**Kick-off: motion machine for stiff ankles**

Rehabilitation clinics need a machine that moves a patient's ankle slowly and repeatedly after surgery or a cast, with the patient seated or lying. We want a two-axis ankle motion machine on its own stand. We plan 150 a year.

**Movement**
- 30° dorsal and 50° plantar flexion, at every height setting.
- 35° of turn each way, swinging the toes and rolling the sole together. Left and right feet are to be treated alike.
- 20 N m in flexion, 10 N m in the turn, up to 150° a minute. The foot must stay put if the power fails.

**Patient**
- Up to 135 kg: lower leg and foot weigh 8 kg, 2 kg of it on the foot support.
- Ankle centre 60 to 95 mm above the sole and 35 to 55 mm ahead of the heel's back. The distance from calf support to ankle adjusts by 60 mm.

**Place**
- Therapists set it without tools. The ankle rises by 150 mm or more with the leg's slope unchanged.
- The machine lifts off the stand for use on a couch, where the ankle lies at most 220 mm up.
- Floor space 1.4 × 0.6 m; 20 kg in all.
- It must not tip when a patient pushes with the rated torque, in any setting.
- Four hours of use a day, indoors, wiped daily with disinfectant.

**Safety and supply**
- IEC 60601-1, class I. Moving gaps within reach stay at 25 mm or more.
- The patient holds a stop that works even if the software fails.
- 230 V, 50 W, standard C13 mains lead.

**Cost**
- 2,500 euros for parts and assembly, and 40,000 euros for all tooling.

The designer's answer:

**What 20 N m at the ankle asks of the machine**

I start with the load. At the ball of the foot, 130 mm from the ankle axis, 20 N m is a push of 154 N. The flexion drive also lifts what hangs on it: bracket, second drive, footplate and foot, which I estimate at 5.6 kg about 130 mm out, or 7 N m. So it must give 27 N m at 2.5° a second, and hold when the power fails.

A screw actuator could do it. Over the 80° of swing, a 100 mm lever leaves 77 mm of effective arm at the ends, so it needs 27 / 0.077 = 350 N and 129 mm of stroke. That makes a long body beside the calf, with a torque that changes with angle. I choose a rotary drive on the ankle axis instead.

It is a 32 mm planetary motor (0.75 N m, 42 rpm), a 2:1 spur pair and a 48:1 worm set. With 0.40 for the losses, 0.75 × 2 × 48 × 0.40 = 28.8 N m. The speed is 42 / 96 = 0.44 rpm, or 157° a minute. The worm's lead angle is 4.5°, so it should hold the foot without a brake. The margin on torque is thin and rests on that 0.40, so efficiency is the first thing to measure.

The wheel's pitch radius is 30 mm. At the 36 N m peak that the current limit allows, the worm pushes with 1,200 N. A double-row angular contact bearing takes this, with a static rating of 2.6 kN. Two 6002 bearings carry the output shaft. The worm set is bought, as a hardened worm on a bronze wheel; I won't develop worm gearing for 300 drives a year.

The turn needs only 10 N m. I use the same drive with a lower current limit, so one set of cases, gears and shell moulds serves both axes.

**An axis that leans**

The second axis must swing the toes and roll the sole together. An axis along the foot would only roll it, and would put a 62 mm thick drive under the heel. An axis straight along the shin would only swing the toes. I put the drive behind the sole, 162 mm from the ankle, and lean its axis 15° toward the toes and 18° to one side, so that it crosses the flexion axis at the ankle.

This has a price. The turn also flexes the foot, by 17° at one end and 10° at the other. The controller moves the flexion drive in step to take that back. It can't correct the roll, which comes to 15° one way and 6° the other. A reversible bracket would cure it, but needs a second set of mounts and cable runs. So the 18° to one side must go: without it the turn rolls both feet alike and flexes them by only 4°, which leaves 56° plantar. Bracket and lever then need a new layout.

Two arms of 6 mm stainless strip carry the second drive. The near arm splays 14° outward to stand off the turned footplate. The arms overlap beside the drive, where two M4 screws clamp them and a 3 mm dowel stops the joint from turning.

**Rails, and where the torque goes**

The calf lies in a padded sling between two rails of 16 × 2 mm stainless tube, 200 mm apart. Rods of 11.75 mm slide in them for 80 mm of reach, with at least 60 mm still engaged at full stretch. The far rod carries the flexion drive, and a torque arm stops the housing from turning, 74 mm from the axis: 36 / 0.074 = 486 N. Beyond that point the rod carries the whole 36 N m as bending. On a section modulus of 159 mm³ that is 226 MPa, past the yield of 304 stainless. So the rods are quenched and tempered 42CrMo4 with a yield of 900 MPa, ground and chromed. The near side has a plain acetal pivot and carries no torque.

**Height without a column**

A telescopic column with 150 mm of stroke and 80 mm of overlap is 230 mm tall before any leg support sits on it, and the couch allows 220 mm to the ankle. Two 290 mm links that fold nearly flat do better. Swinging 45°, they raise the ankle by 210 mm, and a second hinge at their ends restores the leg's slope, to within 3° at the heights between.

I size the lift joint for 150 N m: the leg's weight plus the rated push with the links up. Friction alone fails here. At 25 mm radius, four rubbing faces and a coefficient of 0.15 need 10 kN from an M6 bolt. An index plunger at 70 mm radius takes 2.1 kN instead, or 76 MPa of shear in its 6 mm pin. Bending is worse: 2.5 mm out of its body it makes about 250 MPa, so the maker must confirm the pin's load. The lever only removes play. The plunger holds the far link alone, so that link is 47 mm deep at its root. The tilt hinge has serrated plates with 7.5° steps, for the same reason.

The links hang on a steel box that also holds the electronics. Its moment passes through a 6 mm tongue to a bent loop of 18 × 1.5 mm tube. Both are S355, because I estimate about 250 MPa in them.

The footplate slides 33 mm toward the ankle on a square bar, and the sole slides 38 mm lengthwise. Knobs hold both. Low ankles lie on one or two spare 10 mm cushions, which spares a longer slide behind the sole.

**Making 150 of them within the tooling money**

The budget decides what gets a mould. The front and back drive shells do, since two identical drives need 300 of each. The sole does too, because a heel cup must be smooth to wipe. The seam bands and pendant shells are sintered nylon: the two bands differ, and all run in small numbers.

Links, arms, yoke and box are laser-cut sheet, bent or welded, which needs no tools of their own. The gear cases are milled, with bearing seats bored true to each other. Welding distorts a bore, so the output hubs are reamed and broached after they are welded into the far arm and the footplate's lever. The stand is sawn 20 × 40 aluminium profile on screws, angles and gussets; a welded frame would need one more jig.

**Wiring, assembly and service**

A bought 24 V, 65 W medical supply feeds one main board. The pendant's stop button has a contact in series with the relay that feeds both motors, so pressing it or unplugging the pendant cuts them without software. Cables plug into M12 sockets on the box. The seam bands have open ports, so a finished cable with its boot is laid in before the front shell goes on.

The worm, its key and the thrust bearing are built up on the shaft at the bench. This keeps the press force off the small tail bearing. The group is then wound into the wheel. Next come the spur case, motor, lid and shells. The machine itself starts with the stand, the base and the box with its links, then yoke, rails, the first drive with its bracket, the second drive, and the footplate. The second drive comes off with one star knob and one screw, once the lever and the front shell are off and its cable is unplugged. One knob frees the machine from its stand.

**Against the memo**

- Flexion: 40° dorsal and 60° plantar from a lift of 27° up, unless the rails are tilted far down; with the foot fully turned one way, 43° plantar is left, short of the 50° asked. **Missed at the three lower of the six heights**, where the controller stops at about 20° plantar to keep the drive clear of the stand. Starting at 27° would put the ankle 185 + 133 = 318 mm up, past the couch's 220. Does the buyer accept 20° there, and 20 − 4 = 16° at full turn?
- Turn: met, 40° each way at the drive for the 35° asked. Left and right alike: **missed**, 15° of roll against 6°.
- Speed: met, 157° a minute against 150°. Torque: to be tested, since 28.8 N m against the 27 needed rests on the assumed efficiency; the turn asks far less of the same drive. Holding without power: to be tested under load; the worm's lead angle should lock it.
- Foot fit: met for 60 to 95 mm, once two spare cushions, which the model lacks, go with each machine. The slide covers ankles 73 to 106 mm high, and spare cushions reach 53 mm. Heel to ankle is 28 to 66 mm, for 35 to 55. Reach: met, 80 mm against 60.
- Patient load: **missed in the loop and tongue**, and to be tested in the rest. The far link may see 200 MPa at its slot, close to the yield of 304, so it is of duplex stainless 1.4462, which yields at 450 MPa. IEC 60601-1 wants 2.5 times the load in tensile strength; the S355 loop and tongue have only 470 / 250 = 1.9, so both must be thicker.
- Tool-free setting and rise: met, with knobs, levers and pins, and 210 mm against 150. Couch height: met, 185 mm, and 198 mm at full reach, under the 220.
- Floor space: met, 1.395 × 0.50 m within 1.4 × 0.6. Mass: about 19.5 kg, 2.6 of it ballast, to be weighed with its cables, belt and spare cushions.
- Tipping: **missed sideways, and in one corner for patients under about 50 kg**. With the links up, at full reach and with the sole facing upward, I estimate that the rated push tips the stand over its toe-end feet with 154 × 1.40 + 20 = 236 N m. The machine's weight holds with 16.9 × 9.81 × 1.02 = 169, a 75 kg patient's leg with 4.4 × 9.81 × 1.18 = 51, and two steel bars on the knee-end floor bar with 2.6 × 9.81 × 1.355 = 35, together 255. With the toe-end feet 180 mm closer it would be 213 against 217. The leg of a 50 kg patient gives only 34, which leaves 2 N m, and the spine's bending may take that. Length and mass are used up, so a stop that keeps the rails off their steepest slope has to be worked out, and the stand tested with a light leg. Sideways, the turn's 10 N m is about 67 N at the ball, 1.0 m up with the links raised: 67 N m against (19.5 + 4.4) × 9.81 × 0.23 = 54. Floor bars of the full 0.6 m give 66, so they must grow and the top height come down. On a couch the base is shorter still, so a belt is to go with each machine, to tie both sides of the loop down near the box. It isn't drawn yet, and its pull has to be worked out.
- Gaps of 25 mm: **missed**. At full turn the footplate passes the near arm at about 14 mm, and the soft instep strap at about 6 mm. The new bracket's near arm must stand further off, until both are 25 mm. Without the 18° the footplate also swings closer to the far arm, so that gap must be checked too.
- Stop: met, as its contact drops the motors' relay directly. Class I: both tray and cover are earthed; leakage to be tested.
- Power: met. The motors' limits allow 0.65 A at 24 V, or 16 W, which leaves 34 W for electronics and losses. The C14 inlet takes the standard lead.
- Four hours a day, and disinfectant on ABS, foam and webbing: to be tested.
- Cost: not costed; parts and assembly need pricing against 2,500 euros, and the moulds against 40,000. The shared drive, the laser-cut frame and having only three moulded shapes serve it.

**Not yet for a patient's foot**

The model that follows still has the 18° lean and the near arm that stands too close, and it has no stop against the steepest slope of the rails. Its stand is too narrow for its top height, its loop and tongue are too thin, and the belt for the couch is missing. These six hold up its release, and so do the open tests and the buyer's answer on plantar flexion at the three lower heights.

design.py (build123d, millimetres) builds the pieces and their assembly, and ends with product, the parts list, where each made piece names the folder of its shop programs. Its other words: bodies: what moves as one, the first standing still; joins: how the copies of a body hold; joints: a tree, each at 0 in the pose drawn; stops: copies that meet at the end of a range; loops: pins that close a linkage; couples: gears, screws, belts and cables; springs: their two ends; cables: drawn only; order: each copy with the way it comes from, and how far; show: about six seconds of the product at work; slings: cloth or cord fast to two bodies; carries: the load of its use; yearly: how many are made in a year; spec: the ratings, loads, sizes and flows of such a product; drives: what moves each axis; tools: tool points with their payload. Part 1 of 4:

FILE: design.py
"""Two-axis ankle motion machine on its stand. +x runs toward the knee; x = 0 is the flexion axis."""

import math
from functools import cache

from build123d import *


# Stand, of 20 x 40 profile with slot 6
STAND_TOP = 482
PROFILE_W, PROFILE_H, CORE_D, CORE_PITCH = 40, 20, 4.2, 20
PROFILE_SLOT = [(3.1, 10), (3.1, 8.2), (5.5, 8.2), (5.5, 6.6), (2.8, 3.9)]
PROFILE_VOID = [(6.1, 2.8), (2.7, 6.2), (2.7, 8.2)]
CORE_THREAD = 17
CORE_SEAT_D, CORE_SEAT_DEPTH = 10, 6.5  # counterbores through the slots' lips, so that screw heads bear on the solid core
UPRIGHT_X = (-102, 190)
CROSS_BAR_X, CROSS_BAR_LENGTH, STUB_LENGTH = (-194, 298), 319, 26
BEAM_X, BEAM_LENGTH = CROSS_BAR_X[0] + PROFILE_W / 2, CROSS_BAR_X[1] - CROSS_BAR_X[0] - PROFILE_W
FLOOR_BAR_X, FLOOR_BAR_LENGTH, STAND_FOOT_Y, STAND_FOOT_H = (-880, 465), 500, 230, 15
BALLAST_LENGTH, BALLAST_Y, BALLAST_HOLES = 210, 130, [(-CORE_PITCH / 2, -80), (CORE_PITCH / 2, 80)]  # over the floor bar's slots
SPINE_Z = STAND_FOOT_H + PROFILE_H
UPRIGHT_LENGTH = STAND_TOP - 2 * PROFILE_H - SPINE_Z
ANGLE_T, ANGLE_W, ANGLE_END, ANGLE_HOLES = 3, 18, 7, (13, 32)
GUSSET_HOLES, GUSSET_R = [(-30, 0), (30, 0), (0, 60), (0, 25)], 8  # from the spine's axis under an upright
TAB_T, TAB_SIDE, TAB_TOP = 3, 11, 20

# Base loop
TUBE_D, TUBE_WALL, LOOP_R = 18, 1.5, 40
LOOP_X, LOOP_Y, LOOP_Z = (-237, 310), 150, STAND_TOP + TUBE_D / 2
FEET = [(x, side * y) for x, y in ((LOOP_X[0], 60), (-88, LOOP_Y), (159, LOOP_Y)) for side in (-1, 1)]
FOOT_H, FOOT_PILOT = 12, 2.8
TONGUE_X, TONGUE_LENGTH, TONGUE_W, TONGUE_T = LOOP_X[1] + TUBE_D / 2, 76, 118, 6
TONGUE_NOTCH_W = 8
HOLD_X, HOLD_SEAT_D, HOLD_SEAT_H = CROSS_BAR_X[1] + CORE_PITCH / 2, 12, 6  # the knob that holds the base on the stand, and its seat above the bar's axis

# Control box; its sizes count from the middle of its front bottom edge
BOX_X, BOX_Z = 324, 487
BOX_L, BOX_W, BOX_H, BOX_T, BOX_BACK_H = 160, 130, 97.5, 2, 83
BOX_SLOPE, BOX_CREST, BOX_CORNER = 28.5, 108, 11
BOX_NOSE_H = BOX_H - BOX_CREST * math.tan(math.radians(BOX_SLOPE))
FLAP_Y, FLAP_Z = 20, (8.5, 37.5)
COVER_T, COVER_W, COVER_LIP_W, COVER_LIP_Z, COVER_SKIRT_Z = 1.5, BOX_W - 0.8, 64, (9, 32.5), 68
GASKET_T, GASKET_GAP, GASKET_W, GASKET_FRONT = 1.5, 1, 8, 26  # squeezed by a third on the walls' edges
BOX_KNOBS, KNOB_NECK_D = [(12, -20), (12, 20)], 8
NUT_BAR, BOX_FOOT_Y, BOX_FOOT_H = (16, BOX_W, 12), 45, 5
WING_L, WING_W = 20, (15, 7)  # the nut bar's wing along the far wall, at its root and its tip
SOCKETS, SOCKET_NOSE, PLUG_LENGTH = [(-46, 23), (46, 23)], 12, 35  # IEC 61076-2-101 M12, for the pendant and the drives
LIP_SCREWS, SKIRT_SCREWS = [(-26.5, 22), (26.5, 22)], [(-45, 75), (45, 75)]
INLET_Z, INLET_CUT, INLET_PITCH, INLET_FLANGE_T = 24, (47.5, 27.5), 59, 3  # IEC 60320 C14 screw-on module
INLET_DEPTH, INLET_TAB, RECEPTACLE_L = 18, (4.8, 0.8, 5), 20  # IEC 61210 tabs
SUPPLY_X, SUPPLY_SIZE, SUPPLY_PITCH = 83, (50.8, 76.2), (44.5, 69.9)  # it leaves room behind the inlet for the receptacles and the bends of their wires
BOARD_X, BOARD_SIZE, BOARD_PITCH, BOARD_T = 111, (70, 96), (62, 88), 1.6
STANDOFF_H, PILLAR_H = 14, 30  # the supply stands 6 above the tongue
EARTH_STUDS, COVER_STUD = [(134, 54), (134, -54)], (138, -54)
MAT_X, MAT_L, MAT_W, MAT_T, MAT_RIB = 22, 136, 124, 4, 8

# Links
PIVOT_X, PIVOT_Z = 368, 533
LINK_LENGTH, LINK_W, LINK_T, LINK_DIP, LINK_END_R = 290, 22, 5, 3.5, 13
FAR_LINK_ROOT, FAR_LINK_LAND, TAIL_ROOT_R = (-24, 23), 30, 22  # its edges at the pivot, and the straight that the yoke's web lands on
FAR_LINK_BLENDS = (50, 25, 60)  # before the sector, behind it, and over the pivot
LINKS_W, THRUST_PLAY = BOX_W + 1.6, 0.05  # the links run on the ends of the pivot bar and the clamp tube, clear of the box's paint
SECTOR_R, SECTOR_BACK, SLOT_R, SLOT_START, LIFT = 43, 15, 25, -135.5, 45
SLOT_W, SLOT_OVERRUN, NECK_OVER = 7, 4.6, 0.4  # for the square neck of a DIN 603 bolt, which is so much wider than its thread
TICK_R, TICK_STEP, TICK_W, TICK_DEPTH = (34, 39), 9, 0.2, 0.3
LINK_PIVOT_D, LINK_SIGHT_HOLE = 12.2, (-47, -2)
CAP_D, CAP_T, CAP_FLOAT, PIVOT_BAR_D = 22, 3, 0.4, 16
CLAMP_TUBE, BRACE_TUBE, BRACE_X = (12, 2.5), (14, 1.5), -90
INDEX_R, INDEX_ANGLE, INDEX_D, INDEX_STROKE, PLUNGER_D = 70, 19, 6, 6, 12
INDEX_PLATE_T, INDEX_PLATE_W, INDEX_DEPTH = 6, 14, 2.6
SWITCH_R, SWITCH_ANGLE, SWITCH_D, SWITCH_LENGTH, CLEAR_LIFT = 50, -22, 8, 22, 27  # the far link covers the height switch from that lift up

# Yoke; its sizes count from the tilt axis
HUB_TUBE, LOCK_D, LOCK_T, TILT_BOLT_HOLE = (25, 2), 27, 7.5, 8.3  # the locking plates' teeth
LOCK_SPRING = (11, 15.5, 5)  # bore, outside and fitted length
YOKE_Y, YOKE_WEB_T, YOKE_WEB_Z, YOKE_LEG_T, YOKE_LEG_W, YOKE_TOP = 88, 8, (-9, 12.3, 39), 5, 26, 114
TILT = 45

# Rails; their sizes count from the ankle: along the rail, across, and up from its axis
ANKLE_Z, RAIL_PITCH, RAIL_Y = 655, 9.5, 100
RAIL_D, RAIL_WALL, RAIL_END, EYE_NECK, SLEEVE_END = 16, 2, 371, 20, 90
EYE_D, EYE_W, EYE_BORE = 24, 12, 12
EYE_SPIGOT, EYE_PIN_S, EYE_PIN_D = (8, 14), 28, 3
BUSH_D, BUSH_FLANGE, BUSH_LENGTH, SHOULDER_D, SHOULDER_LENGTH = 16, 1.9, 5.5, 8, 16
JOURNAL_D, JOURNAL_BUSH_D, JOURNAL_BUSH_FLANGE, JOURNAL_BUSH_L = 10, 18, 1, 6  # the driven pivot's bushes, ISO 3547
JOURNAL_LENGTH = EYE_W + 2 * JOURNAL_BUSH_FLANGE + 0.2
ROD_D, ROD_LENGTH, ROD_GROOVE, KNOB_S, REACH, REACH_STEP, RAIL_LEAD = 11.75, 210, (3.2, 1), 143, 80, 10, 0.6
PIN_S, PIN_D, PIN_HOLE, PIN_BEND, PIN_TIP, PIN_HANDLE, PIN_COLLAR = 55, 4, 4.2, 5, 15, 70, (8, 1.5)
CHAIN_S, DRAG_S, TORQUE_S = 45, 28, 74
CHAIN_LENGTH, CHAIN_W, CHAIN_WIRE = 13.4, 5.6, 1.4  # at the wire's centre
BLOCK_S, BLOCK_L, BLOCK_W, BLOCK_H, BLOCK_SCREWS = 111, 22, 24, (-52, 16), (-17, -45)

# Calf sling
BUCKLE_S, STRAP_W, STRAP_T, STRAP_H, STRAP_R = (203, 313), 30, 1.5, 17.25, 4
SLING_DIP, SLING_DROP, SLING_Y, SLING_DEPTH, SLING_RADII = 9, 3, 90, 34, (14, 90)
PAD_T, PAD_TOP, PAD_ENDS = 5, 36, (-22, 127)
SAG_AT, SAG_R, SAG, BINDING_W, BINDING_T = 52, 220, 4, 7, 0.7
TAIL_ENDS = [((200, 520), (226, 525)), ((321, 503), (315, 525))]  # x and z of the near and the far tail

# Drive unit: z = 0 is its face, +z the output, +x the motor arm
DRIVE_DEPTH, SHELL_WALL, SEAM_Z, WEB_T, BAND_W, BAND_T = 62, 2.5, -36, 2, 12, 1.3
HEAD_R, HEAD_FACE_R, HEAD_BACK_R, HEAD_EDGE = 58.5, 54, 56.5, 3.5
NOSE_Z, NOSE_TIP, NOSE_R, NOSE_ROOT, NOSE_EDGE, NOSE_STEP = (-52, -14), (127, 29.2), 29, (30, -16), 8, (142, 5)
NOSE_BLEND, BLEND_RUN_OUT = 5, 55  # the cove between motor arm and head, and the slant of its ends
SHELL_SCREWS = [(0, 47), (-47, 0), (0, -47)]
NOSE_SCREW, NOSE_SEAT = (63.5, 0), -41
TIP_SCREW, TIP_SEAT = (146.5, 32), -30
PORT_ANGLES, PORT_D, PORT_T = (221.5, -48.5, -22), 7, 4
# Gear train
WORM_Y, WORM_Z, WHEEL_TEETH, WORM_PITCH_D, WORM_MODULE, WORM_THIN = 38, -33, 48, 16, 1.25, 0.04
WORM_LEAD, WORM_BORE, WORM_HUB_D = math.pi * WORM_MODULE, 8, 12
WORM_ENDS, WORM_THREAD, WORM_SEATS, WORM_FLAT = (-19, 46.5), 12, (-14, 26), 3.3
KEY_W, KEY_LENGTH, KEY_AT, KEY_DEPTH = 2, 14, 17, 1.2  # DIN 6885 A
WHEEL_W, WHEEL_RIM_D, WHEEL_HUB_D, WHEEL_HUB_L = 10, 63.75, 55, 14
SPUR_MODULE, SPUR_TEETH, PINION_TEETH, SPUR_W, SPUR_HUB_L, BACKLASH = 0.6, 36, 18, 6, 4, 0.06
SPUR_HUB_ROOT = 0.8
MOTOR_Y = WORM_Y - SPUR_MODULE * (SPUR_TEETH + PINION_TEETH) / 2
SHAFT_D, SHAFT_ENDS, COLLAR_D, COLLAR_Z = 15, (-52, 15.5), 20, (-28, -16)
WHEEL_HEX, HUB_HEX, HEX_PLAY = 16, 13, 0.03
HUB_D, HUB_Z, HUB_LENGTH, HUB_FLAT = 26, 2, 16, 10
HUB_CAP_D, HUB_CAP_T, HUB_CAP_SPIGOT, HUB_CAP_BORE = 22, 4, 2, 6.4
CASE_R, CASE_Z, CASE_END, CASE_FLAT, CASE_LOBE_R = 41, (-47, -18.5), 37, 36, 5.5
CASE_BLOCK = [(CASE_END, 0), (CASE_END, 53.5), (10, 53.5), (-14, 51.5), (-24, 47), (-24, 0)]
CASE_NOSE_R, CASE_NOSE_Z, BOSS_D, BOSS_Z, CASE_BOSSES = 21, -4, 11, 0.5, [(21, -17.5), (21, 17.5)]
CAVITY_D, CAVITY_Z, FRONT_BEARING_Z, BACK_BEARING_Z, LIP_D = 65, -26.5, -7, -52, 27
SEAT_D, LID_SEAT_D, SEAT_LEAD, END_FLOAT = 31.98, 32.01, 0.4, 0.1  # for bearings 6002: N7 in the case, H7 in the lid, where it floats
LID_Z, LID_SPIGOT, LID_SCREW_R, LID_SCREW_ANGLES = -54, 4, 37, (32, 140, 215, 280)
PAD_Z, PAD_KNOB, PAD_DOWEL, PAD_SCREW, PAD_RADII = -63, (11, 24), (30, -6), (-25, -5), (10, 6)
STOP_R, STOP_D, STOP_DEPTH, STOP_GROOVES = 23, 5, 4, ((178.5, 52.3), (0, 42.3))  # each drive's groove, 3 degrees past its range: middle, and sweep each way
OUTPUT_TURNS = (180, 0)  # where each drive's stop pin and master flats stand
MOUNT_SCREWS, RETAINER_SCREWS = [(49, 10.5), (49, -10.5), (3, 10.5)], [(27, 10), (27, -10)]  # y, and height above the worm
MOUNT_MIDDLE, MOUNT_SIZE = 26, (54, 29)
RETAINER_T, SPUR_CASE_L, MOTOR_PLATE_T, MOTOR_PCD = 3, 12, 3, 26
SPUR_ROOM_Y, SPUR_ROOM_H, SPUR_ROOM_R = (9, 50), 26, 4.5
MOTOR_X = CASE_END + RETAINER_T + SPUR_CASE_L + MOTOR_PLATE_T
SENSOR_ANGLE, SENSOR_Z, SENSOR_SCREW_X, SENSOR_BOSS_D = -45, -55, 19.5, 7
SENSOR_OUTLINE = [(-24, -8), (37, -8), (37, -17), (46, -17), (51, -12), (51, 12), (46, 17), (37, 17), (37, 8), (-24, 8)]
TORQUE_T, TORQUE_END_R, SADDLE_T = 5, 13, 2

# Bracket and axis B
B_PITCH, B_YAW, B_ROLL, B_DISTANCE = 15, 18, -6, 162
NEAR_ARM_T, NEAR_ARM_W, NEAR_ARM_DIP, NEAR_ARM_LENGTH = 6, 20, 17.5, 212
NEAR_ARM_KNEE, NEAR_ARM_SPLAY = 20, 14  # it stands off the inverted footplate
NEAR_ARM_Y = -(RAIL_Y - SHOULDER_LENGTH / 2 - NEAR_ARM_T / 2)
CROSSING, LAP_SCREW, LAP_HOLE, LAP_LENGTH = (25, 139, 34), 129.5, 4.3, 66  # the near arm's end: back, across, up
LAP_PIN_PITCH, LAP_PIN_D, LAP_PIN_DEPTH, LAP_PIN_PILOT = 30, 3, 3.5, (2.9, 4.2)  # the dowel that keeps the arms' lap from turning ends blind in the near arm
FAR_ARM_T, FAR_ARM_W, FAR_ARM_DIP, HUB_RING_R = 6, 22, 5.5, 18
BACK_W, BACK_RISE, FLARE = (38, 28), 5, 45  # the far arm's back, at its far and its near corner
BACK_LOBES = [(PAD_KNOB, 14), (PAD_SCREW, 11), (PAD_DOWEL, 18)]
CLIP_AT = (-85, -29)
A_FACE_Y = RAIL_Y + JOURNAL_LENGTH / 2 + HUB_CAP_T + HUB_LENGTH + HUB_Z
DORSAL, PLANTAR, INVERSION = 40, 60, 40

# Footplate; its sizes count from the ankle: toward the knee, across, toward the toes
FOOT_LEAN = 2
LEVER_N, LEVER_T, LEVER_W = -160, 6, (38, 28)
BAR_Y, BAR_T, BAR_SIZE, BAR_LENGTH, BAR_LEAD = -44, 33.5, 12, 76, 0.8
BAR_GROOVE_W, BAR_GROOVE_DEPTH, DEPTH_TRAVEL = 5.2, 2, 33
SOCKET_SIZE, SOCKET_BORE, SOCKET_N, SOCKET_LENGTH, SOCKET_KNOB_N = 15, BAR_SIZE + 0.15, -178, 37, -163.5
SOLE_N, SOLE_T, SOLE_W, SOLE_ENDS, SOLE_RADII, CUP_WALL = -120, 4, 100, (-37, 240), (36, 38), 3
CUP_SIDE = [(-104, 59), (-43, -32), (-50, -42)]
CROSS_N, CROSS_T, CROSS_Y, CROSS_ENDS, EAR_TIPS = -124.5, 4, 56.5, (12, 48), (-98, -111)
CARRIER_N, CARRIER_T, CARRIER_W, CARRIER_ENDS, CARRIER_R = -132.5, 4, 76, (-10, 229), 34
CARRIER_SCREWS = [(y, t) for y in (-25, 25) for t in (20, 40)]
STUD_T, SOLE_TRAVEL, SPACER_D, SPIGOT_D = (70, 162), (-32, 6), 16, 8  # for ankles 28 to 66 from the heel's back
CUSHION_T, CUSHION_STEP = 10, 117  # flat from heel to toe; the depth's travel suits ankles 73 to 106 high, and lower ones lie on one or two spare cushions
FOREFOOT_T, FOREFOOT_W, FOREFOOT_SCREW_Y, STRAP_PLATE_T = 80, 37, 31, 4
FOREFOOT_N, FOREFOOT_Y, FOREFOOT_ROOT_Y, FOREFOOT_END_N = CARRIER_N + CARRIER_T + STRAP_T / 2, 53, 22, -111
FOREFOOT_ARCH, FOREFOOT_RADII = [(-FOREFOOT_Y, -93), (0, -77), (FOREFOOT_Y - STRAP_T, -93)], [15, 60, 15]
STRAP_PLATE_W, GUIDE_W, GUIDE_LENGTH = 14, 11, 42
RING_SIZE, RING_WIRE, INSTEP_W, INSTEP_DROOP = (11, 34), 3, 28, 24
INSTEP_RUN, INSTEP_RADII = (22, 76, 4), (15, 30)  # along the strap's droop: where it turns in, its apex, and its free end

# Pendant: z = 0 is its back
PENDANT_S, PENDANT_H, PENDANT_Y = 113, -35.5, -119.5
PENDANT_W, PENDANT_L, PENDANT_T, PENDANT_R, PENDANT_SPLIT, PENDANT_WALL = 88, 146, 30, 13, 20, 2.5
PENDANT_BEVEL, PENDANT_FACE_R = (6, 12, 5), 7  # along the sides, at the ends, and deep
WINDOW, DISPLAY_SCREWS, PORT_Z, BOOT_X = (60, 99), (67.6, 113.6), 11, -9
HOLDER_T, HOLDER_W, HOLDER_LIP = 2, 17, 13
BOOT_SIZE, BOOT_R, BOOT_LENGTH, BOOT_NECK_D, WRAP_W = (23, 12), 4, 15, 9, 13.5
TAG_LINE, TAG_W = [(83, 524), (95, 504), (101, 485), (105, 466), (96, 437)], 18

PIN_PRESS = 0.02  # holes for pressed pins are reamed so much under size
DRAFT = 1
SLOPE = math.tan(math.radians(DRAFT))
TAP_DRILL = {3: 2.5, 4: 3.3, 5: 4.2, 6: 5, 8: 6.8}
CLEARANCE = {3: 3.4, 4: 4.5, 5: 5.5, 6: 6.6, 8: 9}
X, Y, Z = Vector(1, 0, 0), Vector(0, 1, 0), Vector(0, 0, 1)
UP, DOWN = (Align.CENTER, Align.CENTER, Align.MIN), (Align.CENTER, Align.CENTER, Align.MAX)


def at(origin, z, x=None):
    """A place with its z axis along z."""
    return Location(Plane(origin, x_dir=x, z_dir=z))


def polar(r, angle):
    return r * math.cos(math.radians(angle)), r * math.sin(math.radians(angle))


def point(place, x=0, y=0, z=0):
    return (place * Pos(x, y, z)).position


def way(place, direction):
    return point(place, *direction) - place.position


def corners(pitch, x=0):
    return [(x + i * pitch[0] / 2, j * pitch[1] / 2) for i in (-1, 1) for j in (-1, 1)]


# Frames of the links; those of the bracket, lever and foot count from the ankle
BOX = Pos(BOX_X, 0, BOX_Z)
LINKS = Pos(PIVOT_X, 0, PIVOT_Z) * Rot(0, -LINK_DIP, 0)
YOKE = Pos(point(LINKS, -LINK_LENGTH))
LIFT_CLAMP = point(LINKS * Rot(90, 0, 0), *polar(SLOT_R, SLOT_START))
FAR_WALL = LINKS * at((0, BOX_W / 2 - BOX_T, 0), -Y, X)  # its inner face
ANKLE = Pos(0, 0, ANKLE_Z)
RAILS = ANKLE * Rot(0, RAIL_PITCH, 0)
SLING = Pos(BUCKLE_S[0], 0, -SLING_DROP) * Rot(0, SLING_DIP, 0)
PENDANT = RAILS * Pos(PENDANT_S, PENDANT_Y, PENDANT_H) * Rot(90, 0, 0)
LEAN = Rot(0, -FOOT_LEAN, 0)
FOOT = ANKLE * LEAN
A_FRAME = Rot(0, RAIL_PITCH, 0) * Pos(0, A_FACE_Y, 0) * Rot(90, 0, 0)
B_FRAME = Rot(0, 0, -B_YAW) * Rot(0, -B_PITCH, 0) * at((-B_DISTANCE, 0, 0), X, Z) * Rot(0, 0, B_ROLL)
B_AXIS = way(B_FRAME, Z)
DRIVE_A, DRIVE_B = DRIVES = ANKLE * A_FRAME, ANKLE * B_FRAME
WORM = at((0, WORM_Y, WORM_Z), X, -Y)
MOTOR = at((MOTOR_X, MOTOR_Y, WORM_Z), -X, -Y)
SENSOR = Rot(0, 0, SENSOR_ANGLE) * Pos(0, 0, SENSOR_Z - BOARD_T)
OUTPUTS = [Rot(0, 0, turn) for turn in OUTPUT_TURNS]
LID_SCREWS = [polar(LID_SCREW_R, angle) for angle in LID_SCREW_ANGLES]
SENSOR_SCREWS = [polar(side * SENSOR_SCREW_X, SENSOR_ANGLE) for side in (-1, 1)]
MOTOR_SCREWS = [polar(MOTOR_PCD / 2, 45 + 90 * k) for k in range(4)]
PORTS = [Rot(0, 0, angle) * at((HEAD_R + BAND_T + 0.2, 0, SEAM_Z), X, Z) for angle in PORT_ANGLES]


# Features that many pieces share


def turned(profile):
    """A solid of revolution about z through points (radius, z)."""
    return Solid.revolve(Face(Wire.make_polygon([(r, 0, z) for r, z in profile])), 360, Axis.Z)


def drilled(d, depth):
    """A drilled hole below z = 0, with the drill's point."""
    return turned([(0, 0), (d / 2, 0), (d / 2, -depth), (0, -depth - 0.3 * d)])


def tapped(d, thread, depth):
    """A blind tapped hole below z = 0."""
    core = TAP_DRILL[d] / 2
    return turned([(0, 0), (d / 2, 0), (d / 2, -thread), (core, -thread), (core, -depth), (0, -depth - 0.6 * core)])


def ring(outer, inner, z0, z1, lead=0.3):
    """Profile of a ring with its four edges broken."""
    o, i = outer / 2, inner / 2
    return [(i + lead, z0), (o - lead, z0), (o, z0 + lead), (o, z1 - lead), (o - lead, z1), (i + lead, z1), (i, z1 - lead), (i, z0 + lead)]


def hull(a, ra, b, rb):
    """The face between two circles and their outer tangents."""
    a, b = Vector(a), Vector(b)
    along = (b - a).normalized()
    turn = math.degrees(math.acos((ra - rb) / (b - a).length))
    left, right = along.rotate(Axis.Z, turn), along.rotate(Axis.Z, -turn)
    return Face(Wire([
        Edge.make_line(a + right * ra, b + right * rb),
        Edge.make_three_point_arc(b + right * rb, b + along * rb, b + left * rb),
        Edge.make_line(b + left * rb, a + left * ra),
        Edge.make_three_point_arc(a + left * ra, a - along * ra, a + right * ra)]))


def near(shapes, *points):
    """The edge or vertex nearest to each point."""
    return [shapes.sort_by_distance(p)[0] for p in points]


def bent(lines, t, radii):
    """Sheet t thick whose middle runs from line to line; it is bent at each inner line, with that inside radius."""
    lines = [(Vector(p), Vector(q)) for p, q in lines]
    starts, ends, bends = {0: lines[0]}, {len(lines) - 1: lines[-1]}, []
    for k, r in enumerate(radii, 1):
        p, q = lines[k]
        along = (q - p).normalized()
        back, on = [((v := other[0] - p) - along * v.dot(along)).normalized() for other in (lines[k - 1], lines[k + 1])]
        turn = 180 - back.get_angle(on)
        setback = (r + t / 2) * math.tan(math.radians(turn / 2))
        ends[k], starts[k] = (p + back * setback, q + back * setback), (p + on * setback, q + on * setback)
        (a, b), inward = ends[k], (on - back * on.dot(back)).normalized()
        section = Face(Wire.make_polygon([a - inward * t / 2, b - inward * t / 2, b + inward * t / 2, a + inward * t / 2]))
        bends.append(Solid.revolve(section, turn, Axis(a + inward * (r + t / 2), on.cross(back))))
    panels = [plate(Face(Wire.make_polygon([*starts[k], *ends[k + 1][::-1]])), t) for k in range(len(lines) - 1)]
    faces = [(face, face.center()) for solid in panels + bends for face in solid.faces()]
    return Solid(Shell([face for face, centre in faces if sum((centre - other).length < 0.01 for _, other in faces) == 1])).clean()


def plate(face, t):
    normal = face.normal_at()
    return Solid.extrude(face.translate(normal * -t / 2), normal * t)


def across(centre, direction, width):
    half = Vector(direction).normalized() * width / 2
    return Vector(centre) - half, Vector(centre) + half


def beside(line, distance):
    """A polyline moved sideways to its left."""
    points = [Vector(p) for p in line]
    sides = [Z.cross(b - a).normalized() for a, b in zip(points, points[1:])]
    return [tuple(p + (a + b) * distance / (1 + a.dot(b)))[:2] for p, a, b in zip(points, sides[:1] + sides, sides + sides[-1:])]


def meet(origin, direction, plane):
    """Where a line meets a plane."""
    return origin + direction * ((plane.origin - origin).dot(plane.z_dir) / direction.dot(plane.z_dir))


def gear_face(module, teeth, backlash):
    """Involute teeth of 20 degrees, the first on +x."""
    pitch, pressure = module * teeth / 2, math.radians(20)
    base, tip, root = pitch * math.cos(pressure), pitch + module, pitch - 1.25 * module
    involute = lambda a: math.tan(a) - a
    half = lambda r: math.degrees((math.pi * module / 2 - backlash) / (2 * pitch) + involute(pressure) - involute(math.acos(min(base / r, 1))))
    low, step, edges = max(base, root), 360 / teeth, []
    for k in range(teeth):
        flank = lambda r, side: polar(r, k * step + side * half(r))
        edges += [Edge.make_three_point_arc(*(flank(r, side) for r in (low, (low + tip) / 2, tip))) for side in (-1, 1)]
        edges += [Edge.make_line(flank(root, side), flank(low, side)) for side in (-1, 1) if low > root]
        edges += [Edge.make_line(flank(tip, -1), flank(tip, 1)), Edge.make_line(flank(root, 1), polar(root, (k + 1) * step - half(root)))]
    face = Face(Wire(edges))
    return face if face.normal_at().Z > 0 else -face


def d_face(d, flat):
    """A round with one flat toward +x."""
    half = math.sqrt(d * d / 4 - flat * flat)
    return Face(Wire([Edge.make_line((flat, -half), (flat, half)), Edge.make_three_point_arc((flat, half), (-d / 2, 0), (flat, -half))]))


def hexagon(flats):
    """Its corner toward +x is cut to a master flat, so that it fits one way only."""
    r, half = flats / math.sqrt(3), flats * (1 - math.sqrt(3) / 2)
    return Face(Wire.make_polygon([(flats / 2, half), *[polar(r, 60 * k) for k in range(1, 6)], (flats / 2, -half)]))


# Stand


@cache
def profile_section():
    with BuildSketch() as section:
        RectangleRounded(PROFILE_W, PROFILE_H, 1.5)
        slot = PROFILE_SLOT + [(-x, y) for x, y in PROFILE_SLOT[::-1]]
        for side in (-1, 1):
            with Locations((side * CORE_PITCH / 2, 0)):
                Circle(CORE_D / 2, mode=Mode.SUBTRACT)
                for turn in (0, 180, -90 * side):
                    Polygon(*slot, align=None, rotation=turn, mode=Mode.SUBTRACT)
        half = PROFILE_VOID + [(-x, y) for x, y in PROFILE_VOID[::-1]]
        Polygon(*half, *[(-x, -y) for x, y in half], align=None, mode=Mode.SUBTRACT)
    return section.sketch


CORES = [side * CORE_PITCH / 2 for side in (-1, 1)]


def tapped_profile(length):
    """A length of profile with both cores tapped M5 at both ends."""
    with BuildPart() as profile:
        extrude(profile_section(), length)
        with Locations(*[end * Pos(x, 0) for end in (at((0, 0, 0), Z, X), at((0, 0, length), -Z, X)) for x in CORES]):
            Cylinder(2.5, CORE_THREAD, align=UP, mode=Mode.SUBTRACT)
    return profile.part


def seated_hole(through):
    """A hole for a core screw, from z = 0 down through the profile."""
    with BuildPart() as hole:
        Cylinder(CLEARANCE[5] / 2, through, align=DOWN)
        Cylinder(CORE_SEAT_D / 2, CORE_SEAT_DEPTH, align=DOWN)
    return hole.part


BEAM_HOLES = [at((y, PROFILE_H / 2, x - BEAM_X), Y) for x in UPRIGHT_X for y in CORES]


def make_beam():
    with BuildPart() as beam:
        add(tapped_profile(BEAM_LENGTH))
        with Locations(*BEAM_HOLES):
            add(seated_hole(PROFILE_H), mode=Mode.SUBTRACT)
    return beam.part


def make_beam_stub():
    """It covers the heads of the cross bar's screws."""
    with BuildPart() as stub:
        extrude(profile_section(), STUB_LENGTH)
    return stub.part


def make_upright():
    return tapped_profile(UPRIGHT_LENGTH)


CROSS_BAR_HOLES = [at((PROFILE_W / 2, 0, CROSS_BAR_LENGTH / 2 + y), X) for y in CORES]


def make_cross_bar():
    with BuildPart() as bar:
        add(tapped_profile(CROSS_BAR_LENGTH))
        with Locations(*CROSS_BAR_HOLES):
            add(seated_hole(PROFILE_W), mode=Mode.SUBTRACT)
    return bar.part


def make_floor_bar():
    with BuildPart() as bar:
        extrude(profile_section(), FLOOR_BAR_LENGTH / 2, both=True)
        with Locations(Plane.XZ), GridLocations(0, CORE_PITCH, 1, 2):
            Cylinder(CLEARANCE[5] / 2, PROFILE_H, mode=Mode.SUBTRACT)
    return bar.part


def make_ballast():
    """One on each side of the spine weighs down the knee-end floor bar."""
    with BuildPart() as ballast:
        with BuildSketch():
            RectangleRounded(PROFILE_W, BALLAST_LENGTH, 2)
            with Locations(*BALLAST_HOLES):
                Circle(CLEARANCE[5] / 2, mode=Mode.SUBTRACT)
        extrude(amount=PROFILE_H)
    return ballast.part


SPINE_ENDS = (FLOOR_BAR_X[0] - PROFILE_W / 2, FLOOR_BAR_X[1] + PROFILE_W / 2)
SPINE_HOLES = [at((y, -PROFILE_H / 2, x), -Y) for x in UPRIGHT_X for y in CORES]


def make_spine():
    with BuildPart() as spine:
        extrude(Plane.XY.offset(SPINE_ENDS[0]) * profile_section(), SPINE_ENDS[1] - SPINE_ENDS[0])
        with Locations(*SPINE_HOLES):
            add(seated_hole(PROFILE_H), mode=Mode.SUBTRACT)
    return spine.part


def make_gusset():
    """One on each side braces an upright's foot on the spine."""
    tips = GUSSET_HOLES[:3]
    with BuildPart() as gusset:
        with BuildSketch():
            Polygon(*tips, align=None)
            offset(amount=GUSSET_R)
            with Locations(*GUSSET_HOLES):
                Circle(CLEARANCE[5] / 2, mode=Mode.SUBTRACT)
        extrude(amount=ANGLE_T)
    return gusset.part


def angle_holes(holes):
    return [place for d in holes for place in (at((d, ANGLE_T, 0), Y, X), at((ANGLE_T, d, 0), X, Y))]


def angle_bracket(holes):
    leg, mid = holes[-1] + ANGLE_END, ANGLE_T / 2
    with BuildPart() as angle:
        add(bent([across(p, Z, ANGLE_W) for p in ((leg, mid), (mid, mid), (mid, leg))], ANGLE_T, [ANGLE_T]))
        fillet([*angle.edges().group_by(Axis.X)[-1].filter_by(Axis.Y), *angle.edges().group_by(Axis.Y)[-1].filter_by(Axis.X)], 2)
        with Locations(*angle_holes(holes)):
            Hole(CLEARANCE[5] / 2, ANGLE_T)
    return angle.part


def make_long_angle():
    return angle_bracket(ANGLE_HOLES)


def make_short_angle():
    return angle_bracket(ANGLE_HOLES[:1])


def make_retaining_tab():
    w, low = PROFILE_W / 2, -PROFILE_H / 2
    with BuildPart() as tab:
        with BuildSketch() as outline:
            with BuildLine():
                Polyline((-w, TAB_SIDE), (-w, low), (w, low), (w, TAB_SIDE))
                ThreePointArc((w, TAB_SIDE), (0, TAB_TOP), (-w, TAB_SIDE))
            make_face()
            fillet(outline.vertices().group_by(Axis.Y)[-1], 8)
            fillet(outline.vertices().group_by(Axis.Y)[0], 2)
            with GridLocations(CORE_PITCH, 0, 2, 1):
                Circle(CLEARANCE[5] / 2, mode=Mode.SUBTRACT)
        extrude(amount=TAB_T)
    return tab.part


# Base


def make_base_loop():
    (x0, x1), y = LOOP_X, LOOP_Y
    with BuildPart() as loop:
        with BuildLine() as path:
            FilletPolyline((x1, TONGUE_W / 2), (x1, y), (x0, y), (x0, -y), (x1, -y), (x1, -TONGUE_W / 2), radius=LOOP_R)
        with BuildSketch(Plane((x1, TONGUE_W / 2, 0), z_dir=Y)):
            Circle(TUBE_D / 2)
            Circle(TUBE_D / 2 - TUBE_WALL, mode=Mode.SUBTRACT)
        sweep(path=path.wire())
        with Locations(*[(x, y, -TUBE_D / 2) for x, y in FEET]):
            Hole(FOOT_PILOT / 2, TUBE_D / 4)
    return loop.part


HOLD_SEAT = at((HOLD_X - LOOP_X[1], HOLD_SEAT_H, 0), Y)


def make_tongue_bar():
    """Solid, it closes the loop and passes the tongue's moment to both tube ends as torsion."""
    with BuildPart() as bar:
        Cylinder(TUBE_D / 2, TONGUE_W)
        with Locations(HOLD_SEAT):
            Cylinder(HOLD_SEAT_D / 2, TUBE_D, align=UP, mode=Mode.SUBTRACT)
            Hole(CLEARANCE[5] / 2, TUBE_D)
    return bar.part


def make_tongue():
    with BuildPart() as tongue:
        with BuildSketch() as outline:
            Rectangle(TONGUE_LENGTH, TONGUE_W, align=(Align.MIN, Align.CENTER))
            fillet(outline.vertices().group_by(Axis.X)[-1], 10)
            with Locations(*[(BOX_X + x - TONGUE_X, y) for x, y in BOX_KNOBS]):
                Circle(CLEARANCE[6] / 2, mode=Mode.SUBTRACT)
            # Its notches pass the supply's front standoffs
            for x, y in STANDOFFS[:2]:
                SlotCenterPoint((TONGUE_LENGTH, y), (BOX_X + x - TONGUE_X, y), TONGUE_NOTCH_W, mode=Mode.SUBTRACT)
        extrude(amount=TONGUE_T)
    return tongue.part


LINK_HOLES = [(PIVOT_BAR_D, (PIVOT_X - BOX_X, PIVOT_Z - BOX_Z)), (CLAMP_TUBE[0], (LIFT_CLAMP.X - BOX_X, LIFT_CLAMP.Z - BOX_Z))]
INDEX_HOLES, SWITCH_AT = [polar(INDEX_R, INDEX_ANGLE - lift) for lift in range(0, LIFT + 1, TICK_STEP)], polar(SWITCH_R, SWITCH_ANGLE)
INDEX_HOLE_D = INDEX_D + 0.4
STANDOFFS = corners(SUPPLY_PITCH, SUPPLY_X) + corners(BOARD_PITCH, BOARD_X)
COVER_SCREWS = [at((-COVER_T, y, z), -X, Y) for y, z in LIP_SCREWS] + [at((BOX_L + COVER_T, y, z), X, Y) for y, z in SKIRT_SCREWS]
INLET_SCREWS = [at((BOX_L, side * INLET_PITCH / 2, INLET_Z), X, Y) for side in (-1, 1)]
COVER_LINE = [(0, COVER_LIP_Z[1]), (0, BOX_NOSE_H), (BOX_CREST, BOX_H), (BOX_L, BOX_H), (BOX_L, COVER_SKIRT_Z)]  # its inner face
BOX_ROOF = Plane((0, 0, BOX_NOSE_H), x_dir=way(Rot(0, -BOX_SLOPE, 0), X), z_dir=way(Rot(0, -BOX_SLOPE, 0), Z))


def knob_holes(height):
    """Where the knobs' necks pass the roof, so far above the cover's inner face."""
    return [meet(Vector(x, y, 0), Z, BOX_ROOF.offset(height)) for x, y in BOX_KNOBS]


def make_box_tray():
    t, mid, zone, side_y = BOX_T, BOX_T / 2, 2 * BOX_T, BOX_W / 2 - BOX_T / 2
    with BuildPart() as tray:
        section = ((-side_y, zone + t), (-side_y, mid), (side_y, mid), (side_y, zone + t))
        add(bent([((zone, y, z), (BOX_L - zone - t, y, z)) for y, z in section], t, [t, t]))
        back = ((BOX_L - 5 * t, mid), (BOX_L - mid, mid), (BOX_L - mid, 2 * zone))
        add(bent([across((x, 0, z), Y, BOX_W - 2 * zone - 2 * t) for x, z in back], t, [t]))
        with BuildSketch(Plane.YZ.offset(BOX_L - t)):
            with Locations((0, zone + t)):
                Rectangle(BOX_W - 2 * t - 1, BOX_BACK_H - zone - t, align=UP[1:])
        extrude(amount=t)
        with BuildSketch(Plane.XZ.offset(BOX_W / 2 - t), Plane.XZ.offset(-BOX_W / 2)) as wall:
            crest, corner = beside(COVER_LINE, -GASKET_GAP)[2:4]
            nose = (zone, crest[1] - (crest[0] - zone) * math.tan(math.radians(BOX_SLOPE)))
            Polygon((zone, zone + t), (BOX_L, zone + t), (BOX_L, BOX_BACK_H), (corner[0], BOX_BACK_H), corner, crest, nose, align=None)
            fillet(near(wall.vertices(), corner, crest), BOX_CORNER - GASKET_GAP)
        extrude(amount=t)
        for side in (-1, 1):
            flap = ((2 * zone, side * side_y), (mid, side * side_y), (mid, side * FLAP_Y))
            add(bent([((x, y, FLAP_Z[0]), (x, y, FLAP_Z[1])) for x, y in flap], t, [t]))
        # Holes for the index pin, height switch, knobs, standoffs, earth studs, nuts and sockets
        for d, places in ((INDEX_HOLE_D, INDEX_HOLES), (SWITCH_D + 0.4, [SWITCH_AT])):
            with Locations(BOX.inverse() * FAR_WALL), Locations(*places):
                Hole(d / 2, t)
        for d, places in ((CLEARANCE[6], BOX_KNOBS), (4.2, STANDOFFS), (4, EARTH_STUDS)):
            with Locations(*places):
                Hole(d / 2, t)
        with Locations(*COVER_SCREWS, *INLET_SCREWS):
            Hole(4.2 / 2, t + COVER_T)
        with Locations(*[at((0, y, z), X) for y, z in SOCKETS]):
            Hole(12.2 / 2, t)
        for d, place in LINK_HOLES:
            with Locations(Plane.XZ), Locations(place):
                Hole(d / 2 + 0.1, BOX_W)
        with BuildSketch(Plane.YZ.offset(BOX_L)):
            with Locations((0, INLET_Z)):
                Rectangle(*INLET_CUT)
        extrude(amount=-t, mode=Mode.SUBTRACT)
    return tray.part


def make_nut_bar():
    """Welded under both side walls, it leads the knobs' pull into them; its wing spreads the pull along the far wall, which holds the index pin."""
    w, end = NUT_BAR[0] / 2, NUT_BAR[1] / 2
    with BuildPart() as bar:
        with BuildSketch() as outline:
            Polygon((-w, -end), (w, -end), (w, end - WING_W[0]), (w + WING_L, end - WING_W[1]), (w + WING_L, end), (-w, end), align=None)
            fillet(outline.vertices(), 2)
            with Locations(*[(0, y) for _, y in BOX_KNOBS]):
                Circle(3, mode=Mode.SUBTRACT)
        extrude(amount=NUT_BAR[2])
    return bar.part


def make_index_plate():
    """Seal-welded inside the far wall, it shuts the index holes and holds the height switch."""
    with BuildPart() as index:
        with BuildSketch():
            with BuildLine(mode=Mode.PRIVATE) as arc:
                CenterArc((0, 0), INDEX_R, INDEX_ANGLE - LIFT, LIFT)
            SlotArc(arc.edge(), INDEX_PLATE_W)
            add(hull(SWITCH_AT, SWITCH_D + 1, polar(INDEX_R, INDEX_ANGLE - LIFT + 1.5 * TICK_STEP), INDEX_PLATE_W / 2 - 1))
            with Locations(SWITCH_AT):
                Circle(SWITCH_D / 2, mode=Mode.SUBTRACT)
        extrude(amount=INDEX_PLATE_T)
        with Locations(*[at(p, -Z) for p in INDEX_HOLES]):
            add(drilled(INDEX_HOLE_D, INDEX_DEPTH), mode=Mode.SUBTRACT)
    return index.part


def make_box_cover():
    with BuildPart() as cover:
        add(bent([across((x, 0, z), Y, COVER_W) for x, z in beside(COVER_LINE, COVER_T / 2)], COVER_T, [COVER_T, BOX_CORNER, BOX_CORNER]))
        # The lip runs on between the sockets, down to the tongue
        with BuildSketch(Plane.YZ):
            with Locations((0, COVER_LIP_Z[0])):
                Rectangle(COVER_LIP_W, COVER_LIP_Z[1] - COVER_LIP_Z[0], align=UP[1:])
        extrude(amount=-COVER_T)
        with Locations(*COVER_SCREWS):
            Hole(CLEARANCE[3] / 2, COVER_T)
        with Locations(*[at(p, BOX_ROOF.z_dir) for p in knob_holes(COVER_T / 2)]):
            Hole(KNOB_NECK_D / 2 + 1.5, COVER_T)
        with Locations((*COVER_STUD, BOX_H + COVER_T)):
            Hole(2, COVER_T)
    return cover.part


def make_cover_gasket():
    """It seals the cover on both walls and round the knobs' necks."""
    nose, crest, corner = [Vector(x, 0, z) for x, z in beside(COVER_LINE, -GASKET_T / 2)[1:4]]
    line = [nose + BOX_ROOF.x_dir * 3, crest, corner, Vector(corner.X, 0, BOX_BACK_H + 1)]
    with BuildPart() as gasket:
        for side in (-1, 1):
            add(bent([across(p + Y * side * (COVER_W - GASKET_W) / 2, Y, GASKET_W) for p in line], GASKET_T, [BOX_CORNER - GASKET_T] * 2))
        add(bent([across(p, Y, COVER_W) for p in (line[0], nose + BOX_ROOF.x_dir * GASKET_FRONT)], GASKET_T, []))
        with BuildSketch(*[BOX_ROOF.offset(-GASKET_T / 2).shift_origin(p) for p in knob_holes(-GASKET_T / 2)]):
            SlotOverall(KNOB_NECK_D + 1.2, KNOB_NECK_D - 0.2)
        extrude(amount=GASKET_T, both=True, mode=Mode.SUBTRACT)
    return gasket.part


def make_main_board():
    with BuildPart() as board:
        with BuildSketch():
            RectangleRounded(*BOARD_SIZE, 2)
            with Locations(*corners(BOARD_PITCH)):
                Circle(1.6, mode=Mode.SUBTRACT)
        extrude(amount=BOARD_T)
    return board.part


PIVOT_BAR_HALF, PIVOT_BAR_THREAD = LINKS_W / 2 - THRUST_PLAY, (14, 18)


def make_pivot_bar():
    with BuildPart() as bar:
        Cylinder(PIVOT_BAR_D / 2, 2 * PIVOT_BAR_HALF)
        with Locations(*[at(Z * side * PIVOT_BAR_HALF, Z * side) for side in (-1, 1)]):
            add(tapped(6, *PIVOT_BAR_THREAD), mode=Mode.SUBTRACT)
    return bar.part


def tube(d, wall, length):
    with BuildPart() as piece:
        Cylinder(d / 2, length, align=UP)
        Cylinder(d / 2 - wall, length, align=UP, mode=Mode.SUBTRACT)
    return piece.part


def make_clamp_tube():
    """The lift lever squeezes both links on its ends."""
    return tube(*CLAMP_TUBE, LINKS_W)


CAP_SPIGOT_D, CAP_SPIGOT_L = LINK_PIVOT_D - 0.08, LINK_T + CAP_FLOAT
CAP_PROFILE = [(3.1, 0), (CAP_SPIGOT_D / 2 - 0.3, 0), (CAP_SPIGOT_D / 2, 0.3), (CAP_SPIGOT_D / 2, CAP_SPIGOT_L), (CAP_D / 2, CAP_SPIGOT_L),
               (CAP_D / 2, CAP_SPIGOT_L + CAP_T - 1), (CAP_D / 2 - 1, CAP_SPIGOT_L + CAP_T), (3.1, CAP_SPIGOT_L + CAP_T)]


def revolved(profile):
    with BuildPart() as piece:
        with BuildSketch(Plane.XZ):
            Polygon(*profile, align=None)
        revolve(axis=Axis.Z)
    return piece.part


def make_pivot_cap():
    return revolved(CAP_PROFILE)


# Links, yoke and rails

TICKS = [[polar(r, SLOT_START + angle) for r in TICK_R] for angle in range(0, LIFT + 1, TICK_STEP)]


def link_outline():
    half, web_x = LINK_W / 2, HUB_TUBE[0] / 2
    with BuildSketch() as outline:
        with BuildLine():
            start = (-math.sqrt(SECTOR_R**2 - half**2), -half)
            end = (SECTOR_BACK, -math.sqrt(SECTOR_R**2 - SECTOR_BACK**2))
            Polyline(end, (SECTOR_BACK, half), (-LINK_LENGTH, half), (-LINK_LENGTH, -half), start)
            ThreePointArc(start, (0, -SECTOR_R), end)
        make_face()
        fillet(near(outline.vertices(), start, end, (SECTOR_BACK, half)), 10)
        with Locations((-LINK_LENGTH, 0)):
            Circle(LINK_END_R)
            # The horn stops the yoke's web at full tilt
            Polygon((0, 0), (web_x, 8), (web_x, 17), (9, 19), (0, 12), align=None, rotation=TILT - LINK_DIP)
    return outline.sketch


def lift_slot():
    with BuildSketch() as slot:
        with BuildLine(mode=Mode.PRIVATE) as arc:
            CenterArc((0, 0), SLOT_R, SLOT_START - SLOT_OVERRUN, LIFT + 2 * SLOT_OVERRUN)
        SlotArc(arc.edge(), SLOT_W)
    return slot.sketch


def make_near_link():
    with BuildPart() as link:
        with BuildSketch():
            add(link_outline())
            add(lift_slot(), mode=Mode.SUBTRACT)
            for centre, d in (((-LINK_LENGTH, 0), TILT_BOLT_HOLE), (LINK_SIGHT_HOLE, 4)):
                with Locations(centre):
                    Circle(d / 2, mode=Mode.SUBTRACT)
        extrude(amount=LINK_T)
        Hole(LINK_PIVOT_D / 2, LINK_T)
        with BuildSketch(Plane.XY.offset(LINK_T)):
            for a, b in TICKS:
                Polygon(*beside([a, b], TICK_W / 2), *beside([b, a], TICK_W / 2), align=None)
        extrude(amount=-TICK_DEPTH, mode=Mode.SUBTRACT)
    return link.part

def make_far_link():
    """The plunger holds this link alone, so it is deep enough for the whole lift moment, 150 N m at most."""
    (low, top), plunger = FAR_LINK_ROOT, polar(INDEX_R, INDEX_ANGLE)
    with BuildPart() as link:
        with BuildSketch() as outline:
            add(link_outline())
            Polygon((-LINK_LENGTH, -LINK_END_R), (0, low), (0, top), (FAR_LINK_LAND - LINK_LENGTH, LINK_W / 2), align=None)
            add(hull((0, top - TAIL_ROOT_R), TAIL_ROOT_R, plunger, PLUNGER_D))
            for corner, r in zip(((low / 2 - SECTOR_R / 2, low), (SECTOR_BACK, low / 2), (0, top)), FAR_LINK_BLENDS):
                fillet(near(outline.vertices(), corner), r)
            add(lift_slot(), mode=Mode.SUBTRACT)
            with Locations(plunger):
                Circle(PLUNGER_D / 2, mode=Mode.SUBTRACT)
            with Locations((-LINK_LENGTH, 0)):
                Rectangle(TILT_BOLT_HOLE + NECK_OVER, TILT_BOLT_HOLE + NECK_OVER, mode=Mode.SUBTRACT)
        extrude(amount=LINK_T)
        Hole(LINK_PIVOT_D / 2, LINK_T)
    return link.part


def make_link_brace():
    return tube(*BRACE_TUBE, LINKS_W)


HUB_TUBE_LENGTH, YOKE_X = LINKS_W - 4 * LOCK_T, HUB_TUBE[0] / 2


def make_yoke_tube():
    return tube(*HUB_TUBE, HUB_TUBE_LENGTH)


def make_yoke_web():
    (low, shoulder, top), half, tab = YOKE_WEB_Z, YOKE_Y - YOKE_LEG_T, HUB_TUBE_LENGTH / 2 - 6
    with BuildPart() as web:
        with BuildSketch() as outline:
            side = [(tab, low), (tab, shoulder), (half, shoulder), (half, top)]
            Polygon(*side, *[(-y, z) for y, z in side[::-1]], align=None)
            fillet(near(outline.vertices(), (tab, shoulder), (-tab, shoulder)), 5)
        extrude(amount=YOKE_WEB_T)
    return web.part


LEG_HOLES = [(p.X, p.Z) for p in (point(YOKE.inverse() * RAILS, BLOCK_S, 0, h) for h in BLOCK_SCREWS)]


def make_yoke_leg():
    with BuildPart() as leg:
        with BuildSketch() as outline:
            with Locations((YOKE_X, YOKE_WEB_Z[1])):
                Rectangle(YOKE_LEG_W, YOKE_TOP - YOKE_WEB_Z[1], align=Align.MIN)
            fillet(near(outline.vertices(), (0, YOKE_TOP), (2 * YOKE_LEG_W, YOKE_TOP), (2 * YOKE_LEG_W, 0)), 4)
            with Locations(*LEG_HOLES):
                Circle(6.2 / 2, mode=Mode.SUBTRACT)
        extrude(amount=YOKE_LEG_T)
    return leg.part


RAIL_BORE = RAIL_D + 0.05


def make_rail_block():
    low, top = BLOCK_H
    with BuildPart() as block:
        with BuildSketch(Plane.XY.offset(low)):
            RectangleRounded(BLOCK_L, BLOCK_W, 1)
        extrude(amount=top - low)
        with Locations(Plane.YZ):
            Hole(RAIL_BORE / 2, BLOCK_L)
        chamfer(block.edges().filter_by(lambda edge: edge.is_closed), RAIL_LEAD)
        Cylinder(3, top, align=UP, mode=Mode.SUBTRACT)
        with Locations(Plane.XZ), Locations(*[(0, h) for h in BLOCK_SCREWS]):
            Hole(3, BLOCK_W)
    return block.part


def rail_tube(start, end, holes):
    """Rail tube along x; holes are (place along it, side, diameter), each through one wall."""
    with BuildPart() as rail:
        with BuildSketch(Plane.YZ.offset(start)):
            Circle(RAIL_D / 2)
            Circle(RAIL_D / 2 - RAIL_WALL, mode=Mode.SUBTRACT)
        extrude(amount=end - start)
        chamfer(rail.edges().group_by(Axis.X)[0].sort_by(SortBy.RADIUS)[0], RAIL_LEAD)
        for s, side, d in holes:
            with Locations(at((s, 0, 0), side)):
                Cylinder(d / 2, RAIL_D, align=UP, mode=Mode.SUBTRACT)
    return rail.part


FAR_RAIL_HOLES = [(BLOCK_S, Z, 4.2), (KNOB_S, Z, CLEARANCE[6])]
NEAR_RAIL_HOLES = FAR_RAIL_HOLES + [(PIN_S, -Y, PIN_HOLE), (PIN_S, Y, PIN_HOLE), (DRAG_S, -Z, 3), (CHAIN_S, -Y, 3)]
SLEEVE_HOLES = [(TORQUE_S, -Y, 5.2), (TORQUE_S, Y, 5.2)]


def make_near_rail():
    return rail_tube(EYE_NECK, RAIL_END, NEAR_RAIL_HOLES)


def make_far_rail():
    return rail_tube(SLEEVE_END, RAIL_END, FAR_RAIL_HOLES)


def make_rod_sleeve():
    return rail_tube(EYE_NECK, SLEEVE_END, SLEEVE_HOLES)


ROD_HOLES, ROD_SOCKET = range(PIN_S, PIN_S + REACH + 1, REACH_STEP), EYE_SPIGOT[1] + 2


def slide_rod():
    with BuildPart() as rod:
        with BuildSketch(Plane.YZ.offset(EYE_NECK)):
            Circle(ROD_D / 2)
        extrude(amount=ROD_LENGTH)
        with Locations(at((EYE_NECK, 0, 0), -X)):
            add(drilled(EYE_SPIGOT[0], ROD_SOCKET), mode=Mode.SUBTRACT)
        with Locations(at((EYE_PIN_S, 0, 0), Y)):
            Hole((EYE_PIN_D - PIN_PRESS) / 2, ROD_D)
    return rod.part


def rod_groove():
    with BuildSketch(Plane.XY.offset(-ROD_D / 2)) as groove:
        with Locations((DRAG_S + REACH / 2, 0)):
            SlotCenterToCenter(REACH - 0.15, ROD_GROOVE[0])
    return groove.sketch


def make_near_rod():
    """The safety pin locks it at any of its holes; the drag screw runs in its groove, whose end keeps it in the rail."""
    with BuildPart() as rod:
        add(slide_rod())
        with Locations(*[at((s, 0, 0), Y) for s in ROD_HOLES]):
            Hole(PIN_HOLE / 2, ROD_D)
        extrude(rod_groove(), ROD_GROOVE[1], mode=Mode.SUBTRACT)
    return rod.part


def make_far_rod():
    with BuildPart() as rod:
        add(slide_rod())
        with Locations(at((TORQUE_S, 0, 0), Y)):
            Hole(5.2 / 2, ROD_D)
    return rod.part


EYE_THROAT, EYE_TIP, EYE_SPIGOT_R = math.sqrt(EYE_D**2 - RAIL_D**2) / 2, EYE_NECK + EYE_SPIGOT[1], EYE_SPIGOT[0] / 2 - 0.025


def make_rail_eye():
    with BuildPart() as eye:
        with BuildSketch(Plane.XZ):
            with BuildLine():
                ThreePointArc((0, -EYE_D / 2), (EYE_D / 2, 0), (RAIL_D / 2, EYE_THROAT))
                Polyline((RAIL_D / 2, EYE_THROAT), (RAIL_D / 2, EYE_NECK), (EYE_SPIGOT_R, EYE_NECK), (EYE_SPIGOT_R, EYE_TIP - 0.8), (EYE_SPIGOT_R - 0.8, EYE_TIP),
                         (0, EYE_TIP), (0, -EYE_D / 2))
            make_face()
        revolve(axis=Axis.Z)
        with Locations(*[at(Y * side * EYE_W / 2, Y * side) for side in (-1, 1)]):
            Box(EYE_D, EYE_D, EYE_D, align=UP, mode=Mode.SUBTRACT)
        for s, d in ((0, EYE_BORE), (EYE_PIN_S, EYE_PIN_D)):
            with Locations(at((0, 0, s), Y)):
                Hole(d / 2, EYE_W)
    return eye.part


BUSH_SEAT_R, BUSH_BORE_R = EYE_BORE / 2 + 0.03, SHOULDER_D / 2 + 0.04
BUSH_PROFILE = [(BUSH_BORE_R, -BUSH_LENGTH), (BUSH_SEAT_R - 0.5, -BUSH_LENGTH), (BUSH_SEAT_R, 0.5 - BUSH_LENGTH), (BUSH_SEAT_R, 0), (BUSH_D / 2, 0),
                (BUSH_D / 2, BUSH_FLANGE - 0.3), (BUSH_D / 2 - 0.3, BUSH_FLANGE), (BUSH_BORE_R, BUSH_FLANGE)]


def make_pivot_bush():
    return revolved(BUSH_PROFILE)


PIN_KNEE, PIN_LEAD = RAIL_D / 2 + CHAIN_WIRE + 2 * PIN_COLLAR[1] + PIN_BEND, 0.5


def make_safety_pin():
    with BuildPart() as pin:
        with BuildLine() as path:
            FilletPolyline((0, PIN_TIP, 0), (0, -PIN_KNEE, 0), (0, -PIN_KNEE, -PIN_HANDLE), radius=PIN_BEND)
        with BuildSketch(Plane((0, PIN_TIP, 0), z_dir=Y)):
            Circle(PIN_D / 2)
        sweep(path=path.wire())
        chamfer(near(pin.edges().filter_by(GeomType.CIRCLE), (0, PIN_TIP, 0), (0, -PIN_KNEE, -PIN_HANDLE)), PIN_LEAD)
    return pin.part


# Calf sling

SLING_LINE = [(-SLING_Y, PAD_TOP), (-SLING_Y, 0), (0, -SLING_DEPTH), (SLING_Y, 0), (SLING_Y, PAD_TOP)]


def calf_strap(s, tail_ends):
    """Webbing from one hanging tail over both buckles and under the pad to the other."""
    along, level = way(SLING, X), way(RAILS.inverse(), X)
    u = (Vector(s, 0, STRAP_H) - SLING.position).dot(along)
    belly = [across(point(SLING, u, y, h), along, STRAP_W) for y, h in SLING_LINE[1:-1]]
    sides = []
    for side, (x, z) in zip((-1, 1), tail_ends):
        outer = side * (2 * RAIL_Y - SLING_Y)
        sides.append([across(point(RAILS.inverse(), x, outer, z), level, STRAP_W),
                      across((s, outer, STRAP_H), X, STRAP_W), across((s, side * SLING_Y, STRAP_H), X, STRAP_W)])
    corner, bottom = SLING_RADII
    with BuildPart() as strap:
        add(bent(sides[0] + belly + sides[1][::-1], STRAP_T, [STRAP_R, STRAP_R, corner, bottom, corner, STRAP_R, STRAP_R]))
    return strap.part


def make_ankle_end_strap():
    return calf_strap(BUCKLE_S[0], TAIL_ENDS[0])


def make_knee_end_strap():
    return calf_strap(BUCKLE_S[1], TAIL_ENDS[1])


PAD_RISE = math.tan(math.radians(SLING_DIP))
PAD_EDGE = Plane(Pos(SAG_AT, 0, PAD_TOP + SAG_AT * PAD_RISE) * Rot(0, -SLING_DIP, 0) * Rot(90, 0, 0))  # x runs along its top edges


def make_calf_pad():
    line = beside(SLING_LINE, (STRAP_T + PAD_T) / 2)
    lines = [[(u, y, h + (u * PAD_RISE if k in (0, 4) else 0)) for u in PAD_ENDS] for k, (y, h) in enumerate(line)]
    corner, bottom = [r - PAD_T for r in SLING_RADII]
    with BuildPart() as pad:
        add(bent(lines, PAD_T, [corner, bottom, corner]))
        fillet(near(pad.edges(), *lines[0], *lines[-1]), 6)
        with BuildSketch(PAD_EDGE):
            with Locations((0, SAG_R - SAG)):
                Circle(SAG_R)
        extrude(amount=SLING_Y, both=True, mode=Mode.SUBTRACT)
    return pad.part


def make_pad_binding():
    """The tape along a top edge of the pad."""
    with BuildPart() as binding:
        extrude(make_calf_pad().faces().sort_by(Axis.Y)[0], BINDING_T)
        with BuildSketch(PAD_EDGE):
            Rectangle(2 * SAG_R, 2 * BINDING_W)
            with Locations((0, SAG_R - SAG)):
                Circle(SAG_R + BINDING_W)
        extrude(amount=RAIL_Y, mode=Mode.INTERSECT)
    return binding.part
